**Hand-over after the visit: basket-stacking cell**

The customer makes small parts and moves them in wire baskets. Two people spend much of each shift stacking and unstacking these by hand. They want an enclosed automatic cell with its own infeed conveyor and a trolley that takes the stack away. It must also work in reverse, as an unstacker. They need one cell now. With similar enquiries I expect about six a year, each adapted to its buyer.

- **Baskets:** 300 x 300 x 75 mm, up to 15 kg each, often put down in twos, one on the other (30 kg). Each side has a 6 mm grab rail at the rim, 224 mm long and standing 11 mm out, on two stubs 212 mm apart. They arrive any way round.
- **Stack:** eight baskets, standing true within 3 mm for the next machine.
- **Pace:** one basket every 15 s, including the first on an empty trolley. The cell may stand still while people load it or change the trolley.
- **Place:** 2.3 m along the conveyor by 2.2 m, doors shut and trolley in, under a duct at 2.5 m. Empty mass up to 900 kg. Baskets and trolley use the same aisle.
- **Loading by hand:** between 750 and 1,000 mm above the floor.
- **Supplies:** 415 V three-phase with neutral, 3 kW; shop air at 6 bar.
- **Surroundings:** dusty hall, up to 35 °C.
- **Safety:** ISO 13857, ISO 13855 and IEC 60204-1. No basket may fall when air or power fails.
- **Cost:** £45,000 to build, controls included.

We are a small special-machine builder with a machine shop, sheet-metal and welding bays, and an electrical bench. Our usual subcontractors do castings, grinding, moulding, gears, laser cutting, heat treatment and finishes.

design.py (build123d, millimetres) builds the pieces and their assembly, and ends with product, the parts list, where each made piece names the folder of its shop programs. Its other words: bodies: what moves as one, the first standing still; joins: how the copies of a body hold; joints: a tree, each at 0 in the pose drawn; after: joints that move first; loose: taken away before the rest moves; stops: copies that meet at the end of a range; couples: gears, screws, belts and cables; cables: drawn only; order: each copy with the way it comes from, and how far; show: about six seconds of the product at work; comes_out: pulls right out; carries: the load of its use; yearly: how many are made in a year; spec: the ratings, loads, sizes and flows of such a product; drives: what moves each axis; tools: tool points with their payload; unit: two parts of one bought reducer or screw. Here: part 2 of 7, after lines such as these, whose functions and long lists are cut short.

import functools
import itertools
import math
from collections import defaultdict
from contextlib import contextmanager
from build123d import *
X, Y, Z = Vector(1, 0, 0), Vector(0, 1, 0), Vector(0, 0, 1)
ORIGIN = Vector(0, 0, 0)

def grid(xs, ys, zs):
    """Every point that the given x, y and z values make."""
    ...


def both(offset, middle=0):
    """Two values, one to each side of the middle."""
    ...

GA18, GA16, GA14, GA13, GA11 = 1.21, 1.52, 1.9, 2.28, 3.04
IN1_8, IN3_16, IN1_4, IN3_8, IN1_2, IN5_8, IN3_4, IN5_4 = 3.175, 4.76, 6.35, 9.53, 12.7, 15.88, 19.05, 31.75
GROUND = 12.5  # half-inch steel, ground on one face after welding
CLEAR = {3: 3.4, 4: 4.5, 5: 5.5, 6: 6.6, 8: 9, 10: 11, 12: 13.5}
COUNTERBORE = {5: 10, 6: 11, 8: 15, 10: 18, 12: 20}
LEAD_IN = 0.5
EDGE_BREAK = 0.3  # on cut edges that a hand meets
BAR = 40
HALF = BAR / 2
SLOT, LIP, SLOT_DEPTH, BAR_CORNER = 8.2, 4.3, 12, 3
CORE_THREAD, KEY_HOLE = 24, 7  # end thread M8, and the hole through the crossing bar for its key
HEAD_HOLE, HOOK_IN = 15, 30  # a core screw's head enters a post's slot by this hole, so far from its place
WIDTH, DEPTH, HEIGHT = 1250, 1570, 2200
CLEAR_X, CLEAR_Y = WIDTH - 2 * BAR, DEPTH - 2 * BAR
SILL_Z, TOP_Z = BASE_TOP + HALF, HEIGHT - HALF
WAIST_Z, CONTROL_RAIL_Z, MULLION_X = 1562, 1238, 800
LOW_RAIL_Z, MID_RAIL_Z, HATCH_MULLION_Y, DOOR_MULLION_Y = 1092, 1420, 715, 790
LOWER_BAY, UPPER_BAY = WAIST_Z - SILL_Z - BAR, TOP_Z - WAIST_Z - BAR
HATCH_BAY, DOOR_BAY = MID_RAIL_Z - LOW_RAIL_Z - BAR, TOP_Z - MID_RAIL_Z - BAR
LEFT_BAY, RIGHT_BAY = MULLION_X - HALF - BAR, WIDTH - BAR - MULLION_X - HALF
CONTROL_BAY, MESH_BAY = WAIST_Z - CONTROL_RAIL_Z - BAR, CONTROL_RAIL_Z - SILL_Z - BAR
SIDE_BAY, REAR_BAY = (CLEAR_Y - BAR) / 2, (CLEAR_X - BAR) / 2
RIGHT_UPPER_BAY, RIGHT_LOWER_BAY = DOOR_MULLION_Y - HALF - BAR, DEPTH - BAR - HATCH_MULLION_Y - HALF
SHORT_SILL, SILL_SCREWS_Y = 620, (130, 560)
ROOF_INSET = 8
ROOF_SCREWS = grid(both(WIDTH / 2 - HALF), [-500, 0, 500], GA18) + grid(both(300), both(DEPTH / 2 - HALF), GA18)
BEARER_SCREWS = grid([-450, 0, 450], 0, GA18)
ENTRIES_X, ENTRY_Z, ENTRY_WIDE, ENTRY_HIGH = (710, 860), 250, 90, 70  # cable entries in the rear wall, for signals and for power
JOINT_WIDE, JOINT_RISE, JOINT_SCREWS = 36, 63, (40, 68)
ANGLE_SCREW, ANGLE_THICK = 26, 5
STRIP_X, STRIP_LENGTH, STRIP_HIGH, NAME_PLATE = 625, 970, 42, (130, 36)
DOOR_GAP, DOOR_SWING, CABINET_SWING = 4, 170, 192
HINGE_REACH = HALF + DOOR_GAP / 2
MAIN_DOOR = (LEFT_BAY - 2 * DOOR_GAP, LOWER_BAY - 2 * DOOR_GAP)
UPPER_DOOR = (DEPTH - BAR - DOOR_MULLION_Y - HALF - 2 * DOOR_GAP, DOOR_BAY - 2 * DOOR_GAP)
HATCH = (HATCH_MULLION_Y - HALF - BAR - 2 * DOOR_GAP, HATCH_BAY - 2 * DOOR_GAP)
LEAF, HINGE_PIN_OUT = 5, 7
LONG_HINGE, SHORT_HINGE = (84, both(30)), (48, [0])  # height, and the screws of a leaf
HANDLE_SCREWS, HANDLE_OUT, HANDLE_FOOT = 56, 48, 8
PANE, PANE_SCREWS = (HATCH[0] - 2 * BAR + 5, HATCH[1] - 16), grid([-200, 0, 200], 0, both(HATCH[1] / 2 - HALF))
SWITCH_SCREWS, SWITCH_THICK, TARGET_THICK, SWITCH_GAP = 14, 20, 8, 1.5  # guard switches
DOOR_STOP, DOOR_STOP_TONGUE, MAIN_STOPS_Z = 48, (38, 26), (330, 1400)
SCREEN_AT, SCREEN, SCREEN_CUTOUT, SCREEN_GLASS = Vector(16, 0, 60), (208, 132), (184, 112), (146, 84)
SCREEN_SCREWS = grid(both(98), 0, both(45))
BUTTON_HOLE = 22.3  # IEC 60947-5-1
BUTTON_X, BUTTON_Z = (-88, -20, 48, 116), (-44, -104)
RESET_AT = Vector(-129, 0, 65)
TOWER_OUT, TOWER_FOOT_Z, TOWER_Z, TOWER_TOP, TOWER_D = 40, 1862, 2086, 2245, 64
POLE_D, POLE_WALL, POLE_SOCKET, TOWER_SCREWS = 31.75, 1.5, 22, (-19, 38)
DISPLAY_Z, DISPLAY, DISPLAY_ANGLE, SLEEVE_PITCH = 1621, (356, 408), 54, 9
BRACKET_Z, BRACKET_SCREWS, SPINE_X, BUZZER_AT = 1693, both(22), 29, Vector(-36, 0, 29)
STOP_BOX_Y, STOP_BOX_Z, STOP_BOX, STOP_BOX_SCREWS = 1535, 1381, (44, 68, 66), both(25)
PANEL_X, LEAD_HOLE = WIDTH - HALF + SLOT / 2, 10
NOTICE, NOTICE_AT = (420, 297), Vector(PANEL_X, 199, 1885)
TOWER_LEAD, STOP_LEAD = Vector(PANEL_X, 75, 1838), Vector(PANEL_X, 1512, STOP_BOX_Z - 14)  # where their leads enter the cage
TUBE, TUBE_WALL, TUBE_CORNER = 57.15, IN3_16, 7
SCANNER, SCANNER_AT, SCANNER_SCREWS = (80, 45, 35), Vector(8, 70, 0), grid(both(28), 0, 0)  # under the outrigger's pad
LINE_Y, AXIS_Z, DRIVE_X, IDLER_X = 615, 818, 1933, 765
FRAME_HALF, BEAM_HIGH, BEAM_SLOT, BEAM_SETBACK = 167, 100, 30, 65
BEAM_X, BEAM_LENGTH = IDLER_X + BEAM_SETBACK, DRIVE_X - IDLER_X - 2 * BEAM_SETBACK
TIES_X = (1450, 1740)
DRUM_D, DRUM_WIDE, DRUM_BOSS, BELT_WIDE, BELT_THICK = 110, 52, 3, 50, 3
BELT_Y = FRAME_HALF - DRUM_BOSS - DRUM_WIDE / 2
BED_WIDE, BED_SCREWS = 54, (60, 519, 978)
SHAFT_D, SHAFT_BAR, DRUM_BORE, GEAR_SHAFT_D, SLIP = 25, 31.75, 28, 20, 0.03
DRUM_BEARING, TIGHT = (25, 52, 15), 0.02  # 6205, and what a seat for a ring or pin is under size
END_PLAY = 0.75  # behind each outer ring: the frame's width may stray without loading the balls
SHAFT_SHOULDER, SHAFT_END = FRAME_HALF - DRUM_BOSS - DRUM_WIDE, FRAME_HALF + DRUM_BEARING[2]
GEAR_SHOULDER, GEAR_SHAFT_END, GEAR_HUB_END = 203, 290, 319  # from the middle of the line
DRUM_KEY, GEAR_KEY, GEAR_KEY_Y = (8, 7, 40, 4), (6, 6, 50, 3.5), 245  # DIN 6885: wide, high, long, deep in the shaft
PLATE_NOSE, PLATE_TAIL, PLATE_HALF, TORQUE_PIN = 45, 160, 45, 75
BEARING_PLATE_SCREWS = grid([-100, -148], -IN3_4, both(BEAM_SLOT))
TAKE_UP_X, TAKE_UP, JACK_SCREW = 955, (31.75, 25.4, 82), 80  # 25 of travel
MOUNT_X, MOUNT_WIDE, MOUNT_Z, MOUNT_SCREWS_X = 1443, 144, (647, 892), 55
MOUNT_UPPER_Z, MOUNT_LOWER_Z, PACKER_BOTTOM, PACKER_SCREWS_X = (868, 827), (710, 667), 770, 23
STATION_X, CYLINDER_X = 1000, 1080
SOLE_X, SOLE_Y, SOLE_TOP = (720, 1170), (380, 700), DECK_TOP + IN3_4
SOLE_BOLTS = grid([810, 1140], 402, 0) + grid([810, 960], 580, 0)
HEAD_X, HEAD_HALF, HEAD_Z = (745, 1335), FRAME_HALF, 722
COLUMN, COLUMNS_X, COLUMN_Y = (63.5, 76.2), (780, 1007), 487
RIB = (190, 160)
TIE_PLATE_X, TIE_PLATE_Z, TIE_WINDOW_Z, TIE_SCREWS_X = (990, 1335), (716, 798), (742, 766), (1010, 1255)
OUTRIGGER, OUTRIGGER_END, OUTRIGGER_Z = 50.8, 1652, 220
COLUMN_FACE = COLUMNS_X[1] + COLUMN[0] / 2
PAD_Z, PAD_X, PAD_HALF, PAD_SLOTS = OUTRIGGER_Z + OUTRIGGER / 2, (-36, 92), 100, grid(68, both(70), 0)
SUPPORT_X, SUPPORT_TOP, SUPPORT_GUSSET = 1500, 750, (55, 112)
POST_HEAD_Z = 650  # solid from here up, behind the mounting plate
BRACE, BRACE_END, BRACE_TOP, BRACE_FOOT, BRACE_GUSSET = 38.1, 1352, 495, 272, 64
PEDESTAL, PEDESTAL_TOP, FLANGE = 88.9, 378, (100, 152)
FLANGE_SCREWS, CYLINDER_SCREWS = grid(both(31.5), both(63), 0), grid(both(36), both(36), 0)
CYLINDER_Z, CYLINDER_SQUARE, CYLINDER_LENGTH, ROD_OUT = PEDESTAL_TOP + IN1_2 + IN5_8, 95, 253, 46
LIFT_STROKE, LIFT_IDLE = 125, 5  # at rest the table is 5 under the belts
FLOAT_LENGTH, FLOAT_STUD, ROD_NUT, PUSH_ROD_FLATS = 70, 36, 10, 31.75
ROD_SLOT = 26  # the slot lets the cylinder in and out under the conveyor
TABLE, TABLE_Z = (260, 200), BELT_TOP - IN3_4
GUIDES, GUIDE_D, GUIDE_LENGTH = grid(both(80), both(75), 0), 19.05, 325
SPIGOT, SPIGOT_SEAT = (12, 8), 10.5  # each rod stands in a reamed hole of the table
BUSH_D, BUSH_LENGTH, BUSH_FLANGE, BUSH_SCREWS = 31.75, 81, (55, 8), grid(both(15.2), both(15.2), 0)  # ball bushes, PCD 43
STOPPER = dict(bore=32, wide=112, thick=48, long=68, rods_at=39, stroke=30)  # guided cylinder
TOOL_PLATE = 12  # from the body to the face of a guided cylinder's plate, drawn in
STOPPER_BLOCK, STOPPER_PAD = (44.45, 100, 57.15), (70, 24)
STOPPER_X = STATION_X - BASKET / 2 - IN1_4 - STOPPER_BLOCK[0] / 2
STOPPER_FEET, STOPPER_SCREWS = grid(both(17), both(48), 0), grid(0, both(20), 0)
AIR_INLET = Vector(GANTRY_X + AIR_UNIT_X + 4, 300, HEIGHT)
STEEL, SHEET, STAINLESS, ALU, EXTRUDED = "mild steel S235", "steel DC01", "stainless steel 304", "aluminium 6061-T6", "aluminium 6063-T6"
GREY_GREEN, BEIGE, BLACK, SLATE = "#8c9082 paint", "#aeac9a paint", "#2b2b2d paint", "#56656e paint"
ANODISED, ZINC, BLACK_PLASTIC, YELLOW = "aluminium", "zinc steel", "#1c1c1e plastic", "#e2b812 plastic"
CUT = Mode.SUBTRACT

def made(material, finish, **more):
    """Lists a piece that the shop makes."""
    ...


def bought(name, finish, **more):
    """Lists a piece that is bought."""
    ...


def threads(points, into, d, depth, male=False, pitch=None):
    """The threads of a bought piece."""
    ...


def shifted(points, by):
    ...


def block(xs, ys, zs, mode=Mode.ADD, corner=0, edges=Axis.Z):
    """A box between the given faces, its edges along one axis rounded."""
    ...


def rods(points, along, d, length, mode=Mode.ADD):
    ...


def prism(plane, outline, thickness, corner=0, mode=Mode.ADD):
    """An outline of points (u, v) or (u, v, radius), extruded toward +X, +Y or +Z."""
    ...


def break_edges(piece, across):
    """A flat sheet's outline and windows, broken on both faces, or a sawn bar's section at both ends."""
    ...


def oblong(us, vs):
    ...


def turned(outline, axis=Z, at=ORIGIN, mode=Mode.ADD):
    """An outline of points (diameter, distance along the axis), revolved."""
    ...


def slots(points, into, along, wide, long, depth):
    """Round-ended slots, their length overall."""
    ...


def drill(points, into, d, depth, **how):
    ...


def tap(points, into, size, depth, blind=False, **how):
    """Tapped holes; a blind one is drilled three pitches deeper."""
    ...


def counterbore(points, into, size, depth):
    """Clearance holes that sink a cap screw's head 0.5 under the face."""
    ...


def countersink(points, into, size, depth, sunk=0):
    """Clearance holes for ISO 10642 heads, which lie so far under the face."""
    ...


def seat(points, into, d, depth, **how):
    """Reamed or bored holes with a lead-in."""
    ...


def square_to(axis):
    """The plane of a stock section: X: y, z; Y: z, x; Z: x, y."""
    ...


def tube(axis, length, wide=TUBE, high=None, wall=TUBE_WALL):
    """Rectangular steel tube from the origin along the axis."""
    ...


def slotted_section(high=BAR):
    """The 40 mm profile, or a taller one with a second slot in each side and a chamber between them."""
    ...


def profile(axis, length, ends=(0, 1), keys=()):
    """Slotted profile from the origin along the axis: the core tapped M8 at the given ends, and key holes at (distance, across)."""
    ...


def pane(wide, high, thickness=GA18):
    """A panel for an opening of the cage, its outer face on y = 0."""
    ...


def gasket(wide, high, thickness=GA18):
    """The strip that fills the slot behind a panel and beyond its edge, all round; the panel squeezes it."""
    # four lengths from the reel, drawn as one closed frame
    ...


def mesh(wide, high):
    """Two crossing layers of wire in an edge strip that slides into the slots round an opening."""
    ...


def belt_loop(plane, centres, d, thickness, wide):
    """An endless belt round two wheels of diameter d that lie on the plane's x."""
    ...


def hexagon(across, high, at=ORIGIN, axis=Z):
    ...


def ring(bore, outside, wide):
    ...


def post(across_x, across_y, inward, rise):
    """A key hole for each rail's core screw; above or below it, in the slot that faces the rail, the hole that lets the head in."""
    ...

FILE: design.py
@made(EXTRUDED, ANODISED)
def make_front_right_post():
    with BuildPart() as bar:
        post((SILL_Z, CONTROL_RAIL_Z, WAIST_Z, TOP_Z), (LOW_RAIL_Z, MID_RAIL_Z, TOP_Z), (-X, Y), -HOOK_IN)
        break_edges(bar, Axis.Z)
    return bar.part


@made(EXTRUDED, ANODISED)
def make_rear_right_post():
    with BuildPart() as bar:
        post((SILL_Z, WAIST_Z, TOP_Z), (LOW_RAIL_Z, MID_RAIL_Z, TOP_Z), (-X, -Y), -HOOK_IN)
        break_edges(bar, Axis.Z)
    return bar.part


@made(EXTRUDED, ANODISED)
def make_front_rail():
    with BuildPart() as bar:
        profile(Z, CLEAR_X, keys=[(MULLION_X - BAR, X)])
    return bar.part


@made(EXTRUDED, ANODISED)
def make_front_mullion():
    with BuildPart() as bar:
        profile(Z, LOWER_BAY, keys=[(CONTROL_RAIL_Z - SILL_Z - HALF, X)])
    return bar.part


@made(EXTRUDED, ANODISED)
def make_upper_mullion():
    with BuildPart() as bar:
        profile(Z, UPPER_BAY, ends=[1])
    return bar.part


@made(EXTRUDED, ANODISED)
def make_control_rail():
    with BuildPart() as bar:
        profile(Z, RIGHT_BAY)
    return bar.part


@made(EXTRUDED, ANODISED)
def make_left_rail():
    with BuildPart() as bar:
        profile(Z, CLEAR_Y, keys=[(CLEAR_Y / 2, X)])
    return bar.part


@made(EXTRUDED, ANODISED)
def make_rear_rail():
    with BuildPart() as bar:
        profile(Z, CLEAR_X, keys=[(CLEAR_X / 2, X)])
    return bar.part


@made(EXTRUDED, ANODISED)
def make_plain_mullion():
    with BuildPart() as bar:
        profile(Z, LOWER_BAY)
    return bar.part


@made(EXTRUDED, ANODISED)
def make_right_low_rail():
    with BuildPart() as bar:
        profile(Z, CLEAR_Y, keys=[(HATCH_MULLION_Y - BAR, X)])
    return bar.part


@made(EXTRUDED, ANODISED)
def make_right_mid_rail():
    with BuildPart() as bar:
        profile(Z, CLEAR_Y, keys=[(HATCH_MULLION_Y - BAR, X), (DOOR_MULLION_Y - BAR, X)])
    return bar.part


@made(EXTRUDED, ANODISED)
def make_right_top_rail():
    with BuildPart() as bar:
        profile(Z, CLEAR_Y, keys=[(DOOR_MULLION_Y - BAR, X)])
    return bar.part


@made(EXTRUDED, ANODISED)
def make_hatch_mullion():
    with BuildPart() as bar:
        profile(Z, HATCH_BAY)
    return bar.part


@made(EXTRUDED, ANODISED)
def make_door_mullion():
    with BuildPart() as bar:
        profile(Z, DOOR_BAY)
    return bar.part


@made(EXTRUDED, ANODISED)
def make_roof_bearer():
    with BuildPart() as bar:
        profile(Z, CLEAR_X - 2 * DOOR_GAP, ends=())
    return bar.part


@made(EXTRUDED, ANODISED)
def make_main_door_stile():
    with BuildPart() as bar:
        profile(Z, MAIN_DOOR[1], (), [(z, X) for z in (HALF, MAIN_DOOR[1] / 2, MAIN_DOOR[1] - HALF)])
    return bar.part


@made(EXTRUDED, ANODISED)
def make_main_door_rail():
    with BuildPart() as bar:
        profile(Z, MAIN_DOOR[0] - 2 * BAR)
    return bar.part


@made(EXTRUDED, ANODISED)
def make_upper_door_stile():
    with BuildPart() as bar:
        profile(Z, UPPER_DOOR[1], (), [(HALF, X), (UPPER_DOOR[1] - HALF, X)])
    return bar.part


@made(EXTRUDED, ANODISED)
def make_upper_door_rail():
    with BuildPart() as bar:
        profile(Z, UPPER_DOOR[0] - 2 * BAR)
    return bar.part


@made(EXTRUDED, ANODISED)
def make_hatch_stile():
    with BuildPart() as bar:
        profile(Z, HATCH[1], (), [(HALF, X), (HATCH[1] - HALF, X)])
    return bar.part


@made(EXTRUDED, ANODISED)
def make_hatch_rail():
    with BuildPart() as bar:
        profile(Z, HATCH[0] - 2 * BAR)
    return bar.part


@made(EXTRUDED, ANODISED)
def make_right_sill():
    screws = grid(HALF, 0, [y - BAR for y in SILL_SCREWS_Y])
    with BuildPart() as bar:
        profile(Z, SHORT_SILL, ends=())
        drill(screws, -X, CLEAR[6], BAR)
        drill(screws, -X, COUNTERBORE[6], LIP + 1)
        break_edges(bar, Axis.Z)
    return bar.part


@made(SHEET, BEIGE)
def make_front_left_panel():
    with BuildPart() as panel:
        pane(LEFT_BAY, UPPER_BAY)
    return panel.part


@bought("panel gasket for slot 8, for the front left panel", "grey rubber", material="rubber EPDM")
def make_front_left_gasket():
    with BuildPart() as strip:
        gasket(LEFT_BAY, UPPER_BAY)
    return strip.part


@made(SHEET, BEIGE)
def make_front_right_panel():
    with BuildPart() as panel:
        pane(RIGHT_BAY, UPPER_BAY)
    return panel.part


@bought("panel gasket for slot 8, for the front right panel", "grey rubber", material="rubber EPDM")
def make_front_right_gasket():
    with BuildPart() as strip:
        gasket(RIGHT_BAY, UPPER_BAY)
    return strip.part


@made(SHEET, BEIGE)
def make_right_upper_panel():
    with BuildPart() as panel:
        pane(RIGHT_UPPER_BAY, DOOR_BAY)
        drill(grid(TOWER_LEAD.Y - BAR - RIGHT_UPPER_BAY / 2, 0, TOWER_LEAD.Z - (MID_RAIL_Z + TOP_Z) / 2), Y, LEAD_HOLE, GA18)
    return panel.part


@bought("panel gasket for slot 8, for the right upper panel", "grey rubber", material="rubber EPDM")
def make_right_upper_gasket():
    with BuildPart() as strip:
        gasket(RIGHT_UPPER_BAY, DOOR_BAY)
    return strip.part


@made(SHEET, BEIGE)
def make_right_lower_panel():
    with BuildPart() as panel:
        pane(RIGHT_LOWER_BAY, HATCH_BAY)
        drill(grid(STOP_LEAD.Y - DEPTH + BAR + RIGHT_LOWER_BAY / 2, 0, STOP_LEAD.Z - (LOW_RAIL_Z + MID_RAIL_Z) / 2), Y, LEAD_HOLE, GA18)
    return panel.part


@bought("panel gasket for slot 8, for the right lower panel", "grey rubber", material="rubber EPDM")
def make_right_lower_gasket():
    with BuildPart() as strip:
        gasket(RIGHT_LOWER_BAY, HATCH_BAY)
    return strip.part


@made(SHEET, BEIGE)
def make_left_upper_panel():
    with BuildPart() as panel:
        pane(CLEAR_Y, UPPER_BAY)
    return panel.part


@bought("panel gasket for slot 8, for the left upper panel", "grey rubber", material="rubber EPDM")
def make_left_upper_gasket():
    with BuildPart() as strip:
        gasket(CLEAR_Y, UPPER_BAY)
    return strip.part


@made(SHEET, BEIGE)
def make_left_lower_panel():
    with BuildPart() as panel:
        pane(SIDE_BAY, LOWER_BAY)
    return panel.part


@bought("panel gasket for slot 8, for the left lower panel", "grey rubber", material="rubber EPDM")
def make_left_lower_gasket():
    with BuildPart() as strip:
        gasket(SIDE_BAY, LOWER_BAY)
    return strip.part


@made(SHEET, BEIGE)
def make_rear_upper_panel():
    with BuildPart() as panel:
        pane(CLEAR_X, UPPER_BAY)
    return panel.part


@bought("panel gasket for slot 8, for the rear upper panel", "grey rubber", material="rubber EPDM")
def make_rear_upper_gasket():
    with BuildPart() as strip:
        gasket(CLEAR_X, UPPER_BAY)
    return strip.part


@made(SHEET, BEIGE)
def make_rear_lower_panel():
    with BuildPart() as panel:
        pane(REAR_BAY, LOWER_BAY)
    return panel.part


@bought("panel gasket for slot 8, for the rear lower panel", "grey rubber", material="rubber EPDM")
def make_rear_lower_gasket():
    with BuildPart() as strip:
        gasket(REAR_BAY, LOWER_BAY)
    return strip.part


@made(SHEET, BEIGE)
def make_upper_door_panel():
    with BuildPart() as panel:
        pane(UPPER_DOOR[0] - 2 * BAR, UPPER_DOOR[1] - 2 * BAR)
    return panel.part


@bought("panel gasket for slot 8, for the upper door panel", "grey rubber", material="rubber EPDM")
def make_upper_door_gasket():
    with BuildPart() as strip:
        gasket(UPPER_DOOR[0] - 2 * BAR, UPPER_DOOR[1] - 2 * BAR)
    return strip.part


BRIGHT_WIRE = "#dcdedc paint"


@bought("welded diamond mesh with edge strip, 4 mm zinc-plated wire, main door pane", BRIGHT_WIRE, material=STEEL)
def make_main_door_mesh():
    with BuildPart() as wires:
        mesh(MAIN_DOOR[0] - 2 * BAR, (MAIN_DOOR[1] - 3 * BAR) / 2)
    return wires.part


@bought("welded diamond mesh with edge strip, 4 mm zinc-plated wire, front pane", BRIGHT_WIRE, material=STEEL)
def make_front_mesh():
    with BuildPart() as wires:
        mesh(RIGHT_BAY, MESH_BAY)
    return wires.part


@bought("welded diamond mesh with edge strip, 4 mm zinc-plated wire, hatch pane", BRIGHT_WIRE, material=STEEL)
def make_hatch_mesh():
    with BuildPart() as wires:
        mesh(HATCH[0] - 2 * BAR, HATCH[1] - 2 * BAR)
    return wires.part


@made("PC", "clear")
def make_hatch_pane():
    """Backs the hatch's mesh, since the baskets pass just behind it."""
    with BuildPart() as sheet:
        block(both(PANE[0] / 2), (0, IN1_8), both(PANE[1] / 2))
        drill(PANE_SCREWS, Y, 7.5, IN1_8)
    return sheet.part


ENTRIES_AT = grid([WIDTH - BAR - REAR_BAY / 2 - x for x in ENTRIES_X], 0, ENTRY_Z - (SILL_Z + WAIST_Z) / 2)


@made(SHEET, BEIGE)
def make_cable_entry_panel():
    with BuildPart() as panel:
        pane(REAR_BAY, LOWER_BAY)
        for at in ENTRIES_AT:
            block(both(ENTRY_WIDE / 2, at.X), (0, GA18), both(ENTRY_HIGH / 2, at.Z), CUT, 15, Axis.Y)
    return panel.part


@bought("edge grommet for a 90 x 70 opening", "black rubber", material="rubber EPDM")
def make_entry_grommet():
    with BuildPart() as grommet:
        block(both(ENTRY_WIDE / 2), (0, GA18), both(ENTRY_HIGH / 2), corner=15, edges=Axis.Y)
        for ys in ((-2, 0), (GA18, GA18 + 2)):
            block(both(ENTRY_WIDE / 2 + 1), ys, both(ENTRY_HIGH / 2 + 1), corner=16, edges=Axis.Y)
        block(both(ENTRY_WIDE / 2 - 3), (-2, GA18 + 2), both(ENTRY_HIGH / 2 - 3), CUT, 12, Axis.Y)
    return grommet.part


@bought("grommet for a 10 mm hole", "black rubber", material="rubber EPDM")
def make_lead_grommet():
    with BuildPart() as grommet:
        turned([(6.5, -2), (12, -2), (12, 0), (LEAD_HOLE, 0), (LEAD_HOLE, GA18), (11, GA18), (11, GA18 + 2), (6.5, GA18 + 2)], Y)
    return grommet.part


@made(SHEET, BEIGE)
def make_roof():
    with BuildPart() as roof:
        prism(Plane.XY, oblong(both(WIDTH / 2 - ROOF_INSET), both(DEPTH / 2 - ROOF_INSET)), GA18, 4)
        drill(ROOF_SCREWS + BEARER_SCREWS, -Z, CLEAR[6], GA18)
        drill([AIR_INLET - Vector(WIDTH / 2, DEPTH / 2, HEIGHT)], Z, 12.5, GA18)
        break_edges(roof, Axis.Z)
    return roof.part


CORNER_JOINT_SCREWS = grid(JOINT_SCREWS, 0, 0) + grid(0, 0, JOINT_RISE)
TEE_JOINT_SCREWS = grid(both(JOINT_SCREWS[0]), 0, 0) + grid(0, 0, JOINT_RISE)
FLAT_JOINT_SCREWS = grid(both(JOINT_SCREWS[0]), 0, 0)


@made(ALU, ANODISED)
def make_corner_joint_plate():
    half, reach, rise = JOINT_WIDE / 2, JOINT_SCREWS[1] + 14, JOINT_RISE + 14
    with BuildPart() as plate:
        prism(Plane.XZ.offset(GA11 / 2), [(-half, -half), (reach, -half), (reach, half), (half, half), (half, rise), (-half, rise)], GA11, 3)
        drill(shifted(CORNER_JOINT_SCREWS, Y * -GA11 / 2), Y, CLEAR[6], GA11)
    return plate.part


@made(ALU, ANODISED)
def make_tee_joint_plate():
    half, reach, rise = JOINT_WIDE / 2, JOINT_SCREWS[0] + 14, JOINT_RISE + 14
    with BuildPart() as plate:
        prism(Plane.XZ.offset(GA11), [(-reach, -half), (reach, -half), (reach, half), (half, half), (half, rise), (-half, rise), (-half, half), (-reach, half)], GA11, 3)
        drill(TEE_JOINT_SCREWS, -Y, CLEAR[6], GA11)
    return plate.part


@made(ALU, ANODISED)
def make_flat_joint_plate():
    with BuildPart() as plate:
        prism(Plane.XZ.offset(GA11), oblong(both(JOINT_SCREWS[0] + 14), both(JOINT_WIDE / 2)), GA11, 3)
        drill(FLAT_JOINT_SCREWS, -Y, CLEAR[6], GA11)
    return plate.part


@bought("die-cast angle bracket 40 x 40 for slot 8", "#8a8c8e paint", material="aluminium A380")
def make_angle_bracket():
    """Lies under a rail, against a post that stands at +y."""
    with BuildPart() as bracket:
        prism(Plane.YZ.offset(-18), [(0, 0), (-BAR, 0), (-BAR, -ANGLE_THICK), (-ANGLE_THICK, -BAR), (0, -BAR)], 36)
        block(both(14), (-BAR, -ANGLE_THICK), (-BAR, -ANGLE_THICK), CUT)
        rods([Y * -ANGLE_SCREW], -Z, CLEAR[6], ANGLE_THICK, CUT)
        rods([Z * -ANGLE_SCREW], -Y, CLEAR[6], ANGLE_THICK, CUT)
    return bracket.part


STRIP_SCREWS = grid(both(STRIP_LENGTH / 2 - 12), 0, 0)


@made(SHEET, "#45307c paint")
def make_header_strip():
    with BuildPart() as strip:
        prism(Plane.XZ.offset(GA16), oblong(both(STRIP_LENGTH / 2), (HALF - STRIP_HIGH, HALF)), GA16, 2)
        drill(STRIP_SCREWS, -Y, CLEAR[6], GA16)
        break_edges(strip, Axis.Y)
    return strip.part


@made(ALU, ANODISED)
def make_name_plate():
    with BuildPart() as plate:
        prism(Plane.XZ.offset(GA16), oblong((-NAME_PLATE[0], 0), both(NAME_PLATE[1] / 2)), GA16, 4)
    return plate.part


# ---------------------------------------------------------------- door fittings

def hinge_leaf(high, screws, side):
    """The pin lies along z, out from the door's face toward -y; the fixed leaf (side -1) has the pin and the outer knuckles."""
    pin = Vector(0, -HINGE_PIN_OUT, -high / 2)
    block((side * 7, side * 33), (-LEAF, 0), both(high / 2), corner=3, edges=Axis.Y)
    for low, long in ((0, high / 4), (0.75 * high, high / 4)) if side < 0 else ((high / 4 + 0.1, high / 2 - 0.2),):
        rods([pin + Z * low], Z, 13, long)
        block((0, side * 12), (-LEAF, -1), (pin.Z + low, pin.Z + low + long))
    rods([pin], Z, 6 if side < 0 else 6.1, high, Mode.ADD if side < 0 else CUT)
    rods(grid(side * HINGE_REACH, 0, screws), -Y, CLEAR[6], LEAF, CUT)


@bought("zinc hinge 84 mm for slot 8", "#b9bbbd paint", material="zinc")
def make_hinge_frame_leaf():
    with BuildPart() as leaf:
        hinge_leaf(*LONG_HINGE, -1)
    return leaf.part


@bought("zinc hinge 84 mm for slot 8", "#b9bbbd paint", material="zinc")
def make_hinge_door_leaf():
    with BuildPart() as leaf:
        hinge_leaf(*LONG_HINGE, 1)
    return leaf.part


@bought("polyamide hinge 48 mm for slot 8", BLACK_PLASTIC, material="PA6-GF30")
def make_black_hinge_frame_leaf():
    with BuildPart() as leaf:
        hinge_leaf(*SHORT_HINGE, -1)
    return leaf.part


@bought("polyamide hinge 48 mm for slot 8", BLACK_PLASTIC, material="PA6-GF30")
def make_black_hinge_door_leaf():
    with BuildPart() as leaf:
        hinge_leaf(*SHORT_HINGE, 1)
    return leaf.part


@bought("bow handle, 112 mm centres", BLACK_PLASTIC, material="PA6-GF30")
def make_handle():
    outer, inner, feet = HANDLE_SCREWS + 9, HANDLE_SCREWS - 9, grid(0, 0, both(HANDLE_SCREWS))
    with BuildPart() as handle:
        prism(Plane.YZ.offset(-11), [(0, -outer), (0, -inner), (14 - HANDLE_OUT, -inner, 14), (14 - HANDLE_OUT, inner, 14), (0, inner), (0, outer), (-HANDLE_OUT, outer, 28), (-HANDLE_OUT, -outer, 28)], 22)
        fillet([e for f in handle.faces().filter_by(Axis.X) for e in f.edges() if e.center().Y < -1], 4)
        rods(feet, -Y, CLEAR[6], HANDLE_OUT, CUT)
        rods(shifted(feet, Y * -HANDLE_FOOT), -Y, COUNTERBORE[6], HANDLE_OUT, CUT)
    return handle.part


@bought("coded guard switch with magnetic latch, 24 V, two channels", "#c8281e plastic", grams=150)
def make_guard_switch():
    """Screwed to the inside of the frame; its nose reaches behind the door, and doesn't touch the target."""
    with BuildPart() as switch:
        block((-14, 14), (0, SWITCH_THICK), both(26), corner=3, edges=Axis.Y)
        block((-60, 0), (TARGET_THICK + SWITCH_GAP, SWITCH_THICK), both(16), corner=3, edges=Axis.Y)
        rods(grid(0, 0, both(SWITCH_SCREWS)), Y, CLEAR[6], SWITCH_THICK, CUT)
    return switch.part


@bought("coded target for the guard switch", "#c8281e plastic", grams=30)
def make_guard_target():
    with BuildPart() as target:
        block(both(14), (0, TARGET_THICK), both(16), corner=3, edges=Axis.Y)
        countersink([Y * TARGET_THICK], -Y, 6, TARGET_THICK)
    return target.part


@made(STEEL, ZINC)
def make_door_stop():
    """Screwed to the inside of the frame; the door shuts on its tongue."""
    (reach, tongue), half = DOOR_STOP_TONGUE, DOOR_STOP / 2
    with BuildPart() as plate:
        prism(Plane.XZ, [(15, -half), (15, half), (-15, half), (-15, tongue / 2), (-reach, tongue / 2), (-reach, -tongue / 2), (-15, -tongue / 2), (-15, -half)], IN3_16, 3)
        drill(grid(0, 0, both(SWITCH_SCREWS)), Y, CLEAR[6], IN3_16)
    return plate.part


# ---------------------------------------------------------------- controls

@made(SHEET, BLACK)
def make_control_plate():
    with BuildPart() as plate:
        pane(RIGHT_BAY, CONTROL_BAY, GA13)
        block(both(SCREEN_CUTOUT[0] / 2, SCREEN_AT.X), (0, GA13), both(SCREEN_CUTOUT[1] / 2, SCREEN_AT.Z), CUT, 2, Axis.Y)
        drill(shifted(SCREEN_SCREWS, SCREEN_AT), Y, CLEAR[3], GA13)
        drill(grid(BUTTON_X, 0, BUTTON_Z) + [RESET_AT], Y, BUTTON_HOLE, GA13)
    return plate.part


@bought("panel gasket for slot 8, for the control plate", "grey rubber", material="rubber EPDM")
def make_control_gasket():
    with BuildPart() as strip:
        gasket(RIGHT_BAY, CONTROL_BAY, GA13)
    return strip.part


HMI = "7 inch touchscreen, 24 V 8 W, Ethernet"


@bought(HMI, "#747a80 plastic", grams=650, threads=threads(SCREEN_SCREWS, -Y, 3, 7))
def make_touchscreen():
    with BuildPart() as case:
        block(both(SCREEN[0] / 2), (-9, 0), both(SCREEN[1] / 2), corner=4, edges=Axis.Y)
        chamfer(case.faces().sort_by(Axis.Y)[0].edges(), 1.5)
        block(both(SCREEN_CUTOUT[0] / 2 - 1), (0, 34), both(SCREEN_CUTOUT[1] / 2 - 1))
        block(both(SCREEN_GLASS[0] / 2), (-9, -6), both(SCREEN_GLASS[1] / 2), CUT)
        rods(SCREEN_SCREWS, -Y, 3, 7, CUT)
    return case.part


@bought(HMI, "#dcdce6 plastic", material="glass")
def make_screen_glass():
    with BuildPart() as glass:
        block(both(SCREEN_GLASS[0] / 2), (-8, -6), both(SCREEN_GLASS[1] / 2))
    return glass.part


BUTTON_THREAD = threads([ORIGIN], Y, 22, 14, male=True, pitch=1.5)


def button(plate=None, lens=26):
    """A 22 mm operator: the barrel and contact block behind the plate, a legend plate or bezel before it."""
    turned([(0, 46), (19, 46), (19, 14), (22, 14), (22, 0), (30, 0), (30, -7), (lens, -8), (lens - 2, -12), (0, -13)], Y)
    if plate:
        block(both(plate[0] / 2), (-2, 0), (-17, plate[1] - 17), corner=3, edges=Axis.Y)


@bought("ring nut M22 x 1.5 for a 22 mm operator", BLACK_PLASTIC, material="PA6", threads=threads([ORIGIN], Y, 22, 7, pitch=1.5))
def make_ring_nut():
    with BuildPart() as nut:
        hexagon(27, 7, axis=Y)
        rods([ORIGIN], Y, 22, 7, CUT)
    return nut.part


@bought("lit push button 22 mm, green, 24 V", "#17794a plastic", grams=35, threads=BUTTON_THREAD)
def make_green_button():
    with BuildPart() as operator:
        button((32, 42))
    return operator.part


@bought("lit push button 22 mm, red, 24 V", "#9c4038 plastic", grams=35, threads=BUTTON_THREAD)
def make_red_button():
    with BuildPart() as operator:
        button((32, 42))
    return operator.part


@bought("pilot lamp 22 mm, violet, 24 V", "#46329a plastic", grams=35, threads=BUTTON_THREAD)
def make_violet_lamp():
    with BuildPart() as operator:
        button((30, 38))
    return operator.part


@bought("pilot lamp 22 mm, amber, 24 V", "#e08c14 plastic", grams=35, threads=BUTTON_THREAD)
def make_amber_lamp():
    with BuildPart() as operator:
        button((36, 44))
    return operator.part


@bought("reset button 22 mm with a yellow plate", "#c9b428 plastic", grams=35, threads=BUTTON_THREAD)
def make_reset_button():
    with BuildPart() as operator:
        button((38, 44), lens=20)
    return operator.part


@bought("selector switch 22 mm, two positions", BLACK_PLASTIC, grams=38, threads=BUTTON_THREAD)
def make_selector():
    with BuildPart() as operator:
        turned([(0, 46), (19, 46), (19, 14), (22, 14), (22, -2), (27, -2), (27, -10), (0, -10)], Y)
        block(both(4), (-22, -10), both(12), corner=3, edges=Axis.Y)
    return operator.part


@bought("legend plate for a 22 mm operator", "#c4c4c4 plastic", material="ABS")
def make_legend_plate():
    with BuildPart() as plate:
        block(both(17), (-2, 0), (-18, 26), corner=3, edges=Axis.Y)
        rods([ORIGIN], -Y, BUTTON_HOLE, 2, CUT)
    return plate.part


EMERGENCY_STOP = "emergency stop 22 mm, two break contacts, with a 60 mm collar"


@bought(EMERGENCY_STOP, "#d8c81e plastic", grams=50, threads=BUTTON_THREAD)
def make_stop_collar():
    with BuildPart() as collar:
        turned([(0, 46), (19, 46), (19, 14), (22, 14), (22, 0), (58, 0), (58, -2), (28, -2), (28, -14), (0, -14)], Y)
    return collar.part


def mushroom(d):
    turned([(0, 0), (0.6 * d, 0), (d, -5), (d, -12), (0.8 * d, -16), (0, -18)], Y)


@bought(EMERGENCY_STOP, "#c0281e plastic", grams=15)
def make_stop_mushroom():
    with BuildPart() as head:
        mushroom(40)
    return head.part


STOP_STATION = "emergency stop station, two break contacts"
STOP_BOX_HOLES = grid(DEPTH - HALF - STOP_BOX_Y, 0, STOP_BOX_SCREWS)


@bought(STOP_STATION, "#c6c6c0 plastic", grams=90)
def make_stop_box():
    with BuildPart() as box:
        block(both(STOP_BOX[1] / 2), (-STOP_BOX[0] / 2, 0), both(STOP_BOX[2] / 2), corner=6, edges=Axis.Y)
        turned([(0, 0), (14, 0), (14, 8), (11, 8), (11, 26), (14, 28), (14, 38), (8, 44), (0, 44)], at=Vector(21, -14.5, STOP_BOX[2] / 2))
        rods(STOP_BOX_HOLES, -Y, CLEAR[6], STOP_BOX[0], CUT)
        rods(shifted(STOP_BOX_HOLES, Y * -HANDLE_FOOT), -Y, COUNTERBORE[6], STOP_BOX[0], CUT)
    return box.part


@bought(STOP_STATION, YELLOW, grams=50)
def make_stop_box_lid():
    with BuildPart() as lid:
        block(both(STOP_BOX[1] / 2), (-STOP_BOX[0], -STOP_BOX[0] / 2), both(STOP_BOX[2] / 2), corner=6, edges=Axis.Y)
        chamfer(lid.faces().sort_by(Axis.Y)[0].edges(), 2)
        rods(STOP_BOX_HOLES, -Y, COUNTERBORE[6], STOP_BOX[0], CUT)
    return lid.part


@bought(STOP_STATION, "#c0281e plastic", grams=12)
def make_stop_box_mushroom():
    with BuildPart() as head:
        mushroom(34)
    return head.part


TOWER = "tower light, three clear tiers, 24 V 6 W"

TOWER_BASE, POLE_SET_SCREW = 38, (TOWER_D - POLE_D) / 2


@bought(TOWER, "#d6d6c2 plastic", grams=120, threads=threads([Vector(0, TOWER_D / 2, POLE_SOCKET / 2)], -Y, 6, POLE_SET_SCREW))
def make_tower_base():
    with BuildPart() as base:
        turned([(POLE_D + 0.2, -10), (44, -10), (44, 0), (TOWER_D - 4, 0), (TOWER_D, 4), (TOWER_D, TOWER_BASE), (0, TOWER_BASE), (0, POLE_SOCKET), (POLE_D + 0.2, POLE_SOCKET)])
        rods([Z * POLE_SOCKET / 2], Y, 6, TOWER_D, CUT)
    return base.part


@bought(TOWER, "#d9dbdb plastic", material="PC", grams=200)
def make_tower_lens():
    high = TOWER_TOP - TOWER_Z - TOWER_BASE
    seams = [point for z in (high / 4, high / 2, 0.75 * high) for point in ((TOWER_D, z - 1.5), (TOWER_D - 1, z), (TOWER_D, z + 1.5))]
    with BuildPart() as lens:
        turned([(0, 0), (TOWER_D, 0), *seams, (TOWER_D, high - 2), (TOWER_D - 4, high), (0, high)])
    return lens.part


@made(EXTRUDED, ANODISED)
def make_tower_pole():
    with BuildPart() as pole:
        ring(POLE_D - 2 * POLE_WALL, POLE_D, TOWER_Z + POLE_SOCKET - TOWER_FOOT_Z)
    return pole.part


@bought("wall bracket for a 32 mm pole", "#77797a paint", material="aluminium A380", threads=threads([Vector(24, -TOWER_OUT, POLE_SOCKET / 2)], -X, 6, 24 - POLE_D / 2))
def make_tower_bracket():
    axis = Y * -TOWER_OUT
    with BuildPart() as bracket:
        block(both(18), (-HANDLE_FOOT, 0), (TOWER_SCREWS[0] - 10, TOWER_SCREWS[1] + 10), corner=5, edges=Axis.Y)
        block(both(14), (-TOWER_OUT, 0), (-6, POLE_SOCKET))
        rods([axis - Z * 6], Z, 48, POLE_SOCKET + 10)
        rods([axis], Z, POLE_D + 0.2, POLE_SOCKET + 10, CUT)
        rods([axis], -Z, 20, 10, CUT)
        rods([axis + Z * POLE_SOCKET / 2], X, 6, 30, CUT)
        rods(grid(0, 0, TOWER_SCREWS), -Y, CLEAR[6], HANDLE_FOOT, CUT)
    return bracket.part


@made(STEEL, BLACK)
def make_display_bracket():
    with BuildPart() as bracket:
        prism(Plane.XZ.offset(IN3_16), [(-26, -42), (SPINE_X + 8, -42), (SPINE_X + 8, 42), (-50, 42), (-50, 16), (-26, 16)], IN3_16, 3)
        drill(grid(0, 0, BRACKET_SCREWS), -Y, CLEAR[6], IN3_16)
        drill(grid(SPINE_X, 0, BRACKET_SCREWS), -Y, CLEAR[4], IN3_16)
        tap([BUZZER_AT], -Y, 4, IN3_16)
    return bracket.part


@bought("self-adhesive document pocket, A3", "#e8e8e6 plastic", material="PVC")
def make_notice_pocket():
    with BuildPart() as pocket:
        prism(Plane.XZ.offset(1), oblong((0, NOTICE[0]), (-NOTICE[1], 0)), 1, 3)
    return pocket.part


@bought("buzzer 24 V 1 W", BLACK_PLASTIC, grams=25)
def make_buzzer():
    with BuildPart() as buzzer:
        block(both(14), (-20, 0), both(13), corner=3, edges=Axis.Y)
        rods([ORIGIN], -Y, CLEAR[4], 20, CUT)
    return buzzer.part


DOCUMENT_DISPLAY = "document display, A3, three sleeves"
SPINE_SCREWS = grid(0, 0, [BRACKET_Z - DISPLAY_Z + z for z in BRACKET_SCREWS])


@bought(DOCUMENT_DISPLAY, "#e4e4e4 plastic", grams=200, threads=threads(SPINE_SCREWS, Y, 4, 12))
def make_display_spine():
    with BuildPart() as spine:
        block(both(8), (0, 36), both(DISPLAY[1] / 2 + 4))
        rods(SPINE_SCREWS, Y, 4, 12, CUT)
    return spine.part


def sleeve(number):
    """A sleeve's frame, standing out from the spine; the origin is the spine's."""
    root = Vector(8, 3 + number * SLEEVE_PITCH / math.cos(math.radians(DISPLAY_ANGLE)), 0)
    with BuildSketch(Plane(root, x_dir=X.rotate(Axis.Z, DISPLAY_ANGLE), z_dir=-Y.rotate(Axis.Z, DISPLAY_ANGLE))) as sketch:
        with Locations((DISPLAY[0] / 2 - 3, 0)):
            RectangleRounded(*DISPLAY, 6)
            Rectangle(DISPLAY[0] - 26, DISPLAY[1] - 26, mode=CUT)
    extrude(sketch.sketch, 3, both=True)
    block((-20, 8), (-20, 60), both(DISPLAY[1]), CUT)


@bought(DOCUMENT_DISPLAY, "#1c9a5c plastic", grams=90)
def make_green_sleeve():
    with BuildPart() as frame:
        sleeve(0)
    return frame.part


@bought(DOCUMENT_DISPLAY, "#c8b42c plastic", grams=90)
def make_yellow_sleeve():
    with BuildPart() as frame:
        sleeve(1)
    return frame.part


@bought(DOCUMENT_DISPLAY, "#5a3460 plastic", grams=90)
def make_violet_sleeve():
    with BuildPart() as frame:
        sleeve(2)
    return frame.part


@bought(DOCUMENT_DISPLAY, "#eef0f4 plastic", material="PP", grams=60)
def make_sleeve_pocket():
    with BuildPart() as pocket:
        block((10, DISPLAY[0] - 16), both(0.5), both(DISPLAY[1] / 2 - 13))
    return pocket.part


# ---------------------------------------------------------------- lift stand and outrigger

STATION = Vector(STATION_X, LINE_Y, 0)
CYLINDER_AT = X * (CYLINDER_X - STATION_X)


@made(STEEL, GREY_GREEN)
def make_sole_plate():
    with BuildPart() as plate:
        prism(Plane.XY, oblong([x - STATION_X for x in SOLE_X], [y - LINE_Y for y in SOLE_Y]), IN3_4, 15)
        drill(shifted(SOLE_BOLTS, -STATION), Z, CLEAR[12], IN3_4)
    return plate.part


@made(STEEL, GREY_GREEN)
def make_stand_column():
    with BuildPart() as column:
        tube(Z, HEAD_Z - SOLE_TOP, *COLUMN)
    return column.part


@made(STEEL, GREY_GREEN)
def make_stand_rib():
    with BuildPart() as rib:
        prism(Plane.YZ.offset(-IN3_8 / 2), [(0, 0), (RIB[0], 0), (RIB[0], -15), (15, -RIB[1]), (0, -RIB[1])], IN3_8)
    return rib.part


@made(STEEL, GREY_GREEN)
def make_head_plate():
    """Its top is ground after welding, so that the four ball bushes stand parallel."""
    with BuildPart() as plate:
        prism(Plane.XY, oblong([x - STATION_X for x in HEAD_X], both(HEAD_HALF)), GROUND, 8)
        drill([CYLINDER_AT], Z, 60, GROUND)
        block((CYLINDER_AT.X, HEAD_X[1] - STATION_X), both(ROD_SLOT / 2), (0, GROUND), CUT)
        drill(shifted(STOPPER_FEET, X * (STOPPER_X - STATION_X)), Z, CLEAR[8], GROUND)
        drill(GUIDES, Z, BUSH_D + 0.75, GROUND)
        tap([guide + p + Z * GROUND for guide in GUIDES for p in BUSH_SCREWS], -Z, 5, GROUND)
        for side in (-1, 1):
            tap(grid([x - STATION_X for x in TIE_SCREWS_X], side * HEAD_HALF, GROUND / 2), Y * -side, 6, 14, blind=True)
        break_edges(plate, Axis.Z)
    return plate.part


TIE_UPPER, TIE_LOWER = (grid([x - STATION_X for x in TIE_SCREWS_X], 0, z - HEAD_Z) for z in (AXIS_Z - BEAM_SLOT, HEAD_Z + GROUND / 2))


@made(ALU, ANODISED)
def make_tie_plate():
    """Joins a conveyor beam to the stand's head plate, past the belt's return run."""
    left, right = (x - STATION_X for x in TIE_PLATE_X)
    with BuildPart() as plate:
        prism(Plane.XZ, oblong((left, right), [z - HEAD_Z for z in TIE_PLATE_Z]), IN1_4, 4)
        prism(Plane.XZ, oblong((left + 30, right - 30), [z - HEAD_Z for z in TIE_WINDOW_Z]), IN1_4, 6, CUT)
        drill(TIE_UPPER + TIE_LOWER, Y, 7, IN1_4)
        break_edges(plate, Axis.Y)
    return plate.part


@made(STEEL, GREY_GREEN)
def make_outrigger():
    with BuildPart() as arm:
        tube(X, OUTRIGGER_END - COLUMN_FACE, OUTRIGGER)
    return arm.part


@made(STEEL, GREY_GREEN)
def make_outrigger_cap():
    with BuildPart() as cap:
        prism(Plane.YZ, oblong(both(OUTRIGGER / 2), both(OUTRIGGER / 2)), GA11, TUBE_CORNER)
    return cap.part


@made(STEEL, GREY_GREEN)
def make_outrigger_pad():
    with BuildPart() as pad:
        prism(Plane.XY, oblong(PAD_X, both(PAD_HALF)), IN3_8, 6)
        slots(PAD_SLOTS, Z, Y, 14, 28, IN3_8)
        drill(shifted(SCANNER_SCREWS, SCANNER_AT), Z, CLEAR[5], IN3_8)
    return pad.part


@bought("safety laser scanner, 270 degrees, 3 m field, 24 V 4 W, two channels", BLACK_PLASTIC, grams=400, threads=threads(SCANNER_SCREWS, -Z, 5, 12))
def make_scanner():
    """Hangs window down, and sweeps the floor before the open face at a height of 180."""
    square, high, window = SCANNER
    with BuildPart() as case:
        block(both(square / 2), both(square / 2), (-high, 0), corner=12)
        turned([(0, -high), (60, -high), (72, 4 - high - window), (72, -high - window), (0, -high - window)])
        rods(SCANNER_SCREWS, -Z, 5, 12, CUT)
    return case.part


@made(STEEL, GREY_GREEN)
def make_support_post():
    with BuildPart() as column:
        tube(Z, POST_HEAD_Z - PAD_Z - IN3_8, OUTRIGGER)
    return column.part


@made(STEEL, GREY_GREEN)
def make_post_head():
    with BuildPart() as head:
        block(both(OUTRIGGER / 2), both(OUTRIGGER / 2), (0, SUPPORT_TOP - POST_HEAD_Z))
        tap(grid(MOUNT_X + MOUNT_SCREWS_X - SUPPORT_X, -OUTRIGGER / 2, [z - POST_HEAD_Z for z in MOUNT_LOWER_Z]), Y, 8, 18, blind=True)
    return head.part


@made(STEEL, GREY_GREEN)
def make_support_gusset():
    with BuildPart() as gusset:
        prism(Plane.YZ.offset(-IN3_8 / 2), [(0, 0), (SUPPORT_GUSSET[0], 0), (SUPPORT_GUSSET[0], 10), (10, SUPPORT_GUSSET[1]), (0, SUPPORT_GUSSET[1])], IN3_8)
    return gusset.part


BRACE_RAIL, BRACE_POST = BRACE_END - BRACE / 2 - COLUMN_FACE, BRACE_TOP - BRACE / 2 - OUTRIGGER_Z + OUTRIGGER / 2


@made(STEEL, GREY_GREEN)
def make_brace_top_rail():
    with BuildPart() as rail:
        tube(X, BRACE_RAIL + BRACE, BRACE, wall=IN1_8)
        split(bisect_by=Plane(X * BRACE_RAIL, z_dir=Z - X))
    return rail.part


@made(STEEL, GREY_GREEN)
def make_brace_post():
    with BuildPart() as column:
        tube(Z, BRACE_POST + BRACE, BRACE, wall=IN1_8)
        split(bisect_by=Plane(Z * BRACE_POST, z_dir=X - Z))
        chamfer(column.faces().sort_by(Axis.Z)[0].edges(), EDGE_BREAK)
    return column.part


@made(STEEL, GREY_GREEN)
def make_brace_bottom_rail():
    with BuildPart() as rail:
        tube(X, BRACE_RAIL - BRACE / 2, BRACE, wall=IN1_8)
    return rail.part


@made(STEEL, GREY_GREEN)
def make_brace_gusset():
    with BuildPart() as gusset:
        prism(Plane.XZ.offset(IN3_16 / 2), [(0, 0), (0, BRACE_GUSSET), (-4, BRACE_GUSSET), (-BRACE_GUSSET, 4), (-BRACE_GUSSET, 0)], IN3_16)
    return gusset.part


@made(STEEL, "#55575a paint")
def make_pedestal():
    with BuildPart() as column:
        tube(Z, PEDESTAL_TOP - SOLE_TOP, PEDESTAL)
    return column.part


@made(STEEL, "#55575a paint")
def make_pedestal_cap():
    with BuildPart() as cap:
        prism(Plane.XY, oblong(both(FLANGE[0] / 2), both(FLANGE[1] / 2)), IN1_2, 6)
        tap(shifted(FLANGE_SCREWS, Z * IN1_2), -Z, 10, IN1_2)
    return cap.part


# ---------------------------------------------------------------- lift and stopper

@made(STEEL, "blackened steel")
def make_cylinder_flange():
    """Flange MF2 of ISO 15552, bore 80."""
    with BuildPart() as flange:
        prism(Plane.XY, oblong(both(FLANGE[0] / 2), both(FLANGE[1] / 2)), IN5_8, 6)
        counterbore(CYLINDER_SCREWS, Z, 10, IN5_8)
        drill(FLANGE_SCREWS, Z, CLEAR[10], IN5_8)
    return flange.part


LIFT_CYLINDER = "air cylinder ISO 15552, 80 x 125, cushioned, with pilot check valves and two reed switches"
END_CAP, PISTON, ROD_THREAD = 44, 40, 40  # rod end M20 x 1.5
LIFT_PORTS = grid(CYLINDER_SQUARE / 2, 0, [END_CAP / 2, CYLINDER_LENGTH - END_CAP / 2])
LIFT_ROD_TOP = CYLINDER_LENGTH + ROD_OUT + LIFT_IDLE


@bought(LIFT_CYLINDER, "#202123 paint", grams=2600, threads=threads(CYLINDER_SCREWS, Z, 10, 17))
def make_lift_cylinder():
    half = both(CYLINDER_SQUARE / 2)
    with BuildPart() as barrel:
        block(half, half, (0, END_CAP), corner=10)
        block(half, half, (CYLINDER_LENGTH - END_CAP, CYLINDER_LENGTH), corner=10)
        rods([ORIGIN], Z, 87, CYLINDER_LENGTH)
        rods([ORIGIN], Z, 45, CYLINDER_LENGTH + 30)
        rods(CYLINDER_SCREWS, Z, 10, CYLINDER_LENGTH)
        rods(LIFT_PORTS, X, 19, 14)
        rods([Z * END_CAP], Z, 80, LIFT_STROKE + PISTON, CUT)
        rods([Z * END_CAP], Z, 25.1, CYLINDER_LENGTH, CUT)
        rods(CYLINDER_SCREWS, Z, 10, 17, CUT)
    return barrel.part


@bought(LIFT_CYLINDER, "chrome", grams=1200, threads=threads([Z * LIFT_ROD_TOP], Z, 20, ROD_THREAD, male=True, pitch=1.5))
def make_lift_piston():
    low = END_CAP + LIFT_IDLE
    with BuildPart() as piston:
        turned([(0, low), (79.9, low), (79.9, low + PISTON), (25, low + PISTON), (25, LIFT_ROD_TOP), (20, LIFT_ROD_TOP), (20, LIFT_ROD_TOP + ROD_THREAD), (0, LIFT_ROD_TOP + ROD_THREAD)])
    return piston.part


@bought("floating joint M20 x 1.5", ZINC, grams=620, threads=threads([ORIGIN], Z, 20, FLOAT_STUD) + threads([Z * FLOAT_LENGTH], Z, 20, FLOAT_STUD, male=True))
def make_floating_joint():
    with BuildPart() as joint:
        turned([(0, 0), (29, 0), (29, 18), (45, 20), (45, 54), (24, 58), (20, FLOAT_LENGTH), (20, FLOAT_LENGTH + FLOAT_STUD), (0, FLOAT_LENGTH + FLOAT_STUD)])
        hexagon(30, 19)
        hexagon(27, 14, Z * (FLOAT_LENGTH - 14))
        rods([ORIGIN], Z, 20, FLOAT_STUD, CUT)
    return joint.part


LOCKED = ROD_NUT + 2  # a lock nut stands clear of its thread's end
PUSH_ROD = TABLE_Z - CYLINDER_Z - LIFT_ROD_TOP - FLOAT_LENGTH - 2 * LOCKED


@made(STEEL, ZINC, threads=threads([ORIGIN], Z, 20, FLOAT_STUD - LOCKED + 2) + threads([Z * PUSH_ROD], -Z, 12, 22))
def make_push_rod():
    with BuildPart() as rod:
        hexagon(PUSH_ROD_FLATS, PUSH_ROD)
        tap([ORIGIN], Z, 20, FLOAT_STUD - LOCKED + 2, blind=True)
        tap([Z * PUSH_ROD], -Z, 12, 22, blind=True)
    return rod.part


GUIDE_ROD = [(SPIGOT[0] - SLIP - 2 * LEAD_IN, SPIGOT[1]), (SPIGOT[0] - SLIP, SPIGOT[1] - LEAD_IN), (SPIGOT[0] - SLIP, 0), (GUIDE_D, 0), (GUIDE_D, 1 - GUIDE_LENGTH), (GUIDE_D - 2, -GUIDE_LENGTH)]


@made("hardened shaft steel", "steel")
def make_guide_rod():
    """Its turned shoulder squares it to the table, and its spigot locates it."""
    with BuildPart() as rod:
        turned([(0, SPIGOT[1]), *GUIDE_ROD, (0, -GUIDE_LENGTH)])
        tap([Z * SPIGOT[1]], -Z, 8, 21, blind=True)
    return rod.part


@bought("flanged linear ball bush for a 19.05 mm shaft, double length, sealed", "steel", grams=260)
def make_guide_bush():
    (flange, thick), bore = BUSH_FLANGE, GUIDE_D + 0.04
    with BuildPart() as bush:
        turned([(bore, thick - BUSH_LENGTH), (BUSH_D - 1, thick - BUSH_LENGTH), (BUSH_D, thick - BUSH_LENGTH + LEAD_IN), (BUSH_D, 0), (flange, 0), (flange, thick), (bore + 1, thick), (bore, thick - LEAD_IN)])
        rods(BUSH_SCREWS, Z, CLEAR[5], thick, CUT)
    return bush.part


@made(ALU, ANODISED)
def make_lift_table():
    with BuildPart() as table:
        prism(Plane.XY, oblong(both(TABLE[0] / 2), both(TABLE[1] / 2)), IN3_4, 12)
        slots(grid(-15, 0, 0), Z, X, 80, 130, IN3_4)
        seat(GUIDES, Z, SPIGOT[0], IN3_4)
        drill(shifted(GUIDES, Z * IN3_4), -Z, 18, SPIGOT_SEAT, flat=True)
        counterbore([CYLINDER_AT + Z * IN3_4], -Z, 12, IN3_4)
    return table.part


def guided_case(bore, wide, thick, long, rods_at, stroke):
    """Body of a guided compact cylinder; it pushes along z."""
    block(both(thick / 2), both(wide / 2), (0, long), corner=3)
    rods([Z * 12], Z, bore, stroke + 14, CUT)
    rods([Z * 12], Z, bore / 2, long, CUT)
    rods(grid(0, both(rods_at), 0), Z, bore * 5 / 8, long, CUT)


def guided_ram(bore, wide, thick, long, rods_at, stroke, out):
    """Its piston, guide rods and plate, so far out."""
    face = long + TOOL_PLATE + out
    block(both(thick / 2 - 2), both(wide / 2 - 1), (face - 10, face), corner=3)
    rods([Z * (12 + out)], Z, bore - 0.1, 14)
    rods([Z * (12 + out)], Z, bore / 2 - 0.1, long - 2)
    rods(grid(0, both(rods_at), 1 + out), Z, bore * 5 / 8 - 0.06, long + 2)


STOP_CYLINDER = "guided air cylinder 32 x 30 with two reed switches"
STOPPER_FACE = STOPPER["long"] + TOOL_PLATE + STOPPER["stroke"]


@bought(STOP_CYLINDER, ANODISED, grams=950, threads=threads(STOPPER_FEET, Z, 8, 16))
def make_stopper_cylinder():
    with BuildPart() as case:
        guided_case(**STOPPER)
        rods(STOPPER_FEET, Z, 8, 16, CUT)
    return case.part


@bought(STOP_CYLINDER, "steel", grams=750, threads=threads(shifted(STOPPER_SCREWS, Z * STOPPER_FACE), -Z, 6, 10))
def make_stopper_ram():
    with BuildPart() as ram:
        guided_ram(**STOPPER, out=STOPPER["stroke"])
        rods(shifted(STOPPER_SCREWS, Z * STOPPER_FACE), -Z, 6, 10, CUT)
    return ram.part


@made(ALU, ANODISED)
def make_stopper_block():
    thick, wide, high = STOPPER_BLOCK
    with BuildPart() as stop:
        block(both(thick / 2), both(wide / 2), (0, high))
        counterbore(shifted(STOPPER_SCREWS, Z * high), -Z, 6, high)
    return stop.part


@made("rubber NBR", "#d2691e rubber")
def make_stopper_pad():
    with BuildPart() as pad:  # nitrile rubber
        prism(Plane.YZ, oblong(both(STOPPER_PAD[0] / 2), (-STOPPER_PAD[1], 0)), IN1_4, 3)
    return pad.part


# ---------------------------------------------------------------- conveyor

@made(EXTRUDED, ANODISED)
def make_conveyor_beam():
    with BuildPart() as beam:
        extrude(square_to(X) * slotted_section(BEAM_HIGH), BEAM_LENGTH, dir=X)
        drill(grid([x - BEAM_X for x in TIES_X], HALF, both(BEAM_SLOT)), -Y, KEY_HOLE, BAR)
    return beam.part


@made(EXTRUDED, ANODISED)
def make_conveyor_tie():
    with BuildPart() as bar:
        profile(Z, 2 * (FRAME_HALF - BAR))
    return bar.part


BED_HOLES = grid([x - BEAM_LENGTH / 2 for x in BED_SCREWS], 0, IN3_16)


@made(STAINLESS, "stainless steel")
def make_bed_strip():
    """Carries a belt; its long edge lies inboard of the beam."""
    with BuildPart() as strip:
        prism(Plane.XY, oblong(both(BEAM_LENGTH / 2), (2 - HALF, 2 - HALF + BED_WIDE)), IN3_16, 4)
        countersink(BED_HOLES, -Z, 6, IN3_16)
    return strip.part


@made(ALU, SLATE)
def make_bearing_plate():
    with BuildPart() as plate:
        prism(Plane.XZ.offset(IN3_4), [(-PLATE_TAIL, -PLATE_HALF, 4), (PLATE_NOSE, -PLATE_HALF, 20), (PLATE_NOSE, PLATE_HALF, 20), (-PLATE_TAIL, PLATE_HALF, 4)], IN3_4)
        drill([ORIGIN], -Y, DRUM_BEARING[1] - 6, IN3_4, flat=True)
        seat([ORIGIN], -Y, DRUM_BEARING[1], DRUM_BEARING[2] + END_PLAY, flat=True)
        counterbore(BEARING_PLATE_SCREWS, Y, 6, IN3_4)
        seat(grid(-TORQUE_PIN, -IN3_4, 0), Y, 10 - TIGHT, IN3_4)
    return plate.part


SEALED_6205 = "sealed ball bearing 6205-2RS, 25 x 52 x 15"


@bought(SEALED_6205, "steel", grams=40)
def make_drum_bearing_inner_ring():
    with BuildPart() as race:
        ring(DRUM_BEARING[0], 33.6, DRUM_BEARING[2])
    return race.part


@bought(SEALED_6205, "steel", grams=90)
def make_drum_bearing_outer_ring():
    with BuildPart() as race:
        ring(33.7, DRUM_BEARING[1], DRUM_BEARING[2])
    return race.part


def shaft_end(way, geared=False):
    """The outline from the bar to the end: drum seat, bearing seat and, on the drive, the gearbox's seat."""
    steps = [(DRUM_BORE - SLIP, FRAME_HALF), (SHAFT_D + TIGHT / 2, GEAR_SHOULDER if geared else SHAFT_END)] + [(GEAR_SHAFT_D - SLIP, GEAR_SHAFT_END)] * geared
    outline, start = [(SHAFT_BAR, SHAFT_SHOULDER)], SHAFT_SHOULDER
    for d, end in steps:
        outline, start = outline + [(d, start), (d, end - LEAD_IN), (d - 2 * LEAD_IN, end)], end
    return [(d, way * s) for d, s in outline + [(0, start)]]


KEYWAYS = [(DRUM_KEY, DRUM_BORE, y) for y in both(BELT_Y)]
GEAR_KEYWAY = (GEAR_KEY, GEAR_SHAFT_D, -GEAR_KEY_Y)


def keyways(places):
    for (wide, _, long, deep), d, y in places:
        slots([Vector(0, y, d / 2 - deep)], Z, Y, wide, long, d)


@made("steel C45", "steel")
def make_drive_shaft():
    with BuildPart() as shaft:
        turned(shaft_end(-1, geared=True)[::-1] + shaft_end(1), Y)
        keyways(KEYWAYS + [GEAR_KEYWAY])
        tap([Y * -GEAR_SHAFT_END], Y, 6, 16, blind=True)
    return shaft.part


@made("steel C45", "steel")
def make_idler_shaft():
    with BuildPart() as shaft:
        turned(shaft_end(-1)[::-1] + shaft_end(1), Y)
        keyways(KEYWAYS)
    return shaft.part


def key(wide, high, long, _):
    with BuildSketch() as sketch:
        SlotOverall(long, wide, rotation=90)
    extrude(sketch.sketch, high)


@bought("parallel key DIN 6885 A 8 x 7 x 40", "steel")
def make_drum_key():
    with BuildPart() as bar:
        key(*DRUM_KEY)
    return bar.part


@bought("parallel key DIN 6885 A 6 x 6 x 50", "steel")
def make_gear_key():
    with BuildPart() as bar:
        key(*GEAR_KEY)
    return bar.part


DRUM_CROWN, DRUM_HUB, DRUM_KEYWAY = (0.5, 14), 33, DRUM_BORE / 2 + 3.3


@made(ALU, ANODISED)
def make_drum():
    (drop, run), end = DRUM_CROWN, DRUM_WIDE + DRUM_BOSS
    with BuildPart() as drum:
        turned([(DRUM_BORE + 1, 0), (DRUM_D - drop, 0), (DRUM_D, run), (DRUM_D, DRUM_WIDE - run), (DRUM_D - drop, DRUM_WIDE), (DRUM_HUB, DRUM_WIDE), (DRUM_HUB, end), (DRUM_BORE, end), (DRUM_BORE, LEAD_IN)])
        block((0, DRUM_KEYWAY), both(DRUM_KEY[0] / 2), (0, end), CUT)
    return drum.part


@bought("conveyor belt, polyurethane, 50 x 3 x 2670, one of a matched pair, spliced in place and stretched 0.4 %", "#24302a rubber", material="TPU")
def make_conveyor_belt():
    with BuildPart() as belt:
        belt_loop(Plane.XZ, DRIVE_X - IDLER_X, DRUM_D, BELT_THICK, BELT_WIDE)
    return belt.part


TAKE_UP_SCREWS, JACK_AT = grid(0, 0, both(BEAM_SLOT)), Vector(TAKE_UP[0] / 2, -12, 0)
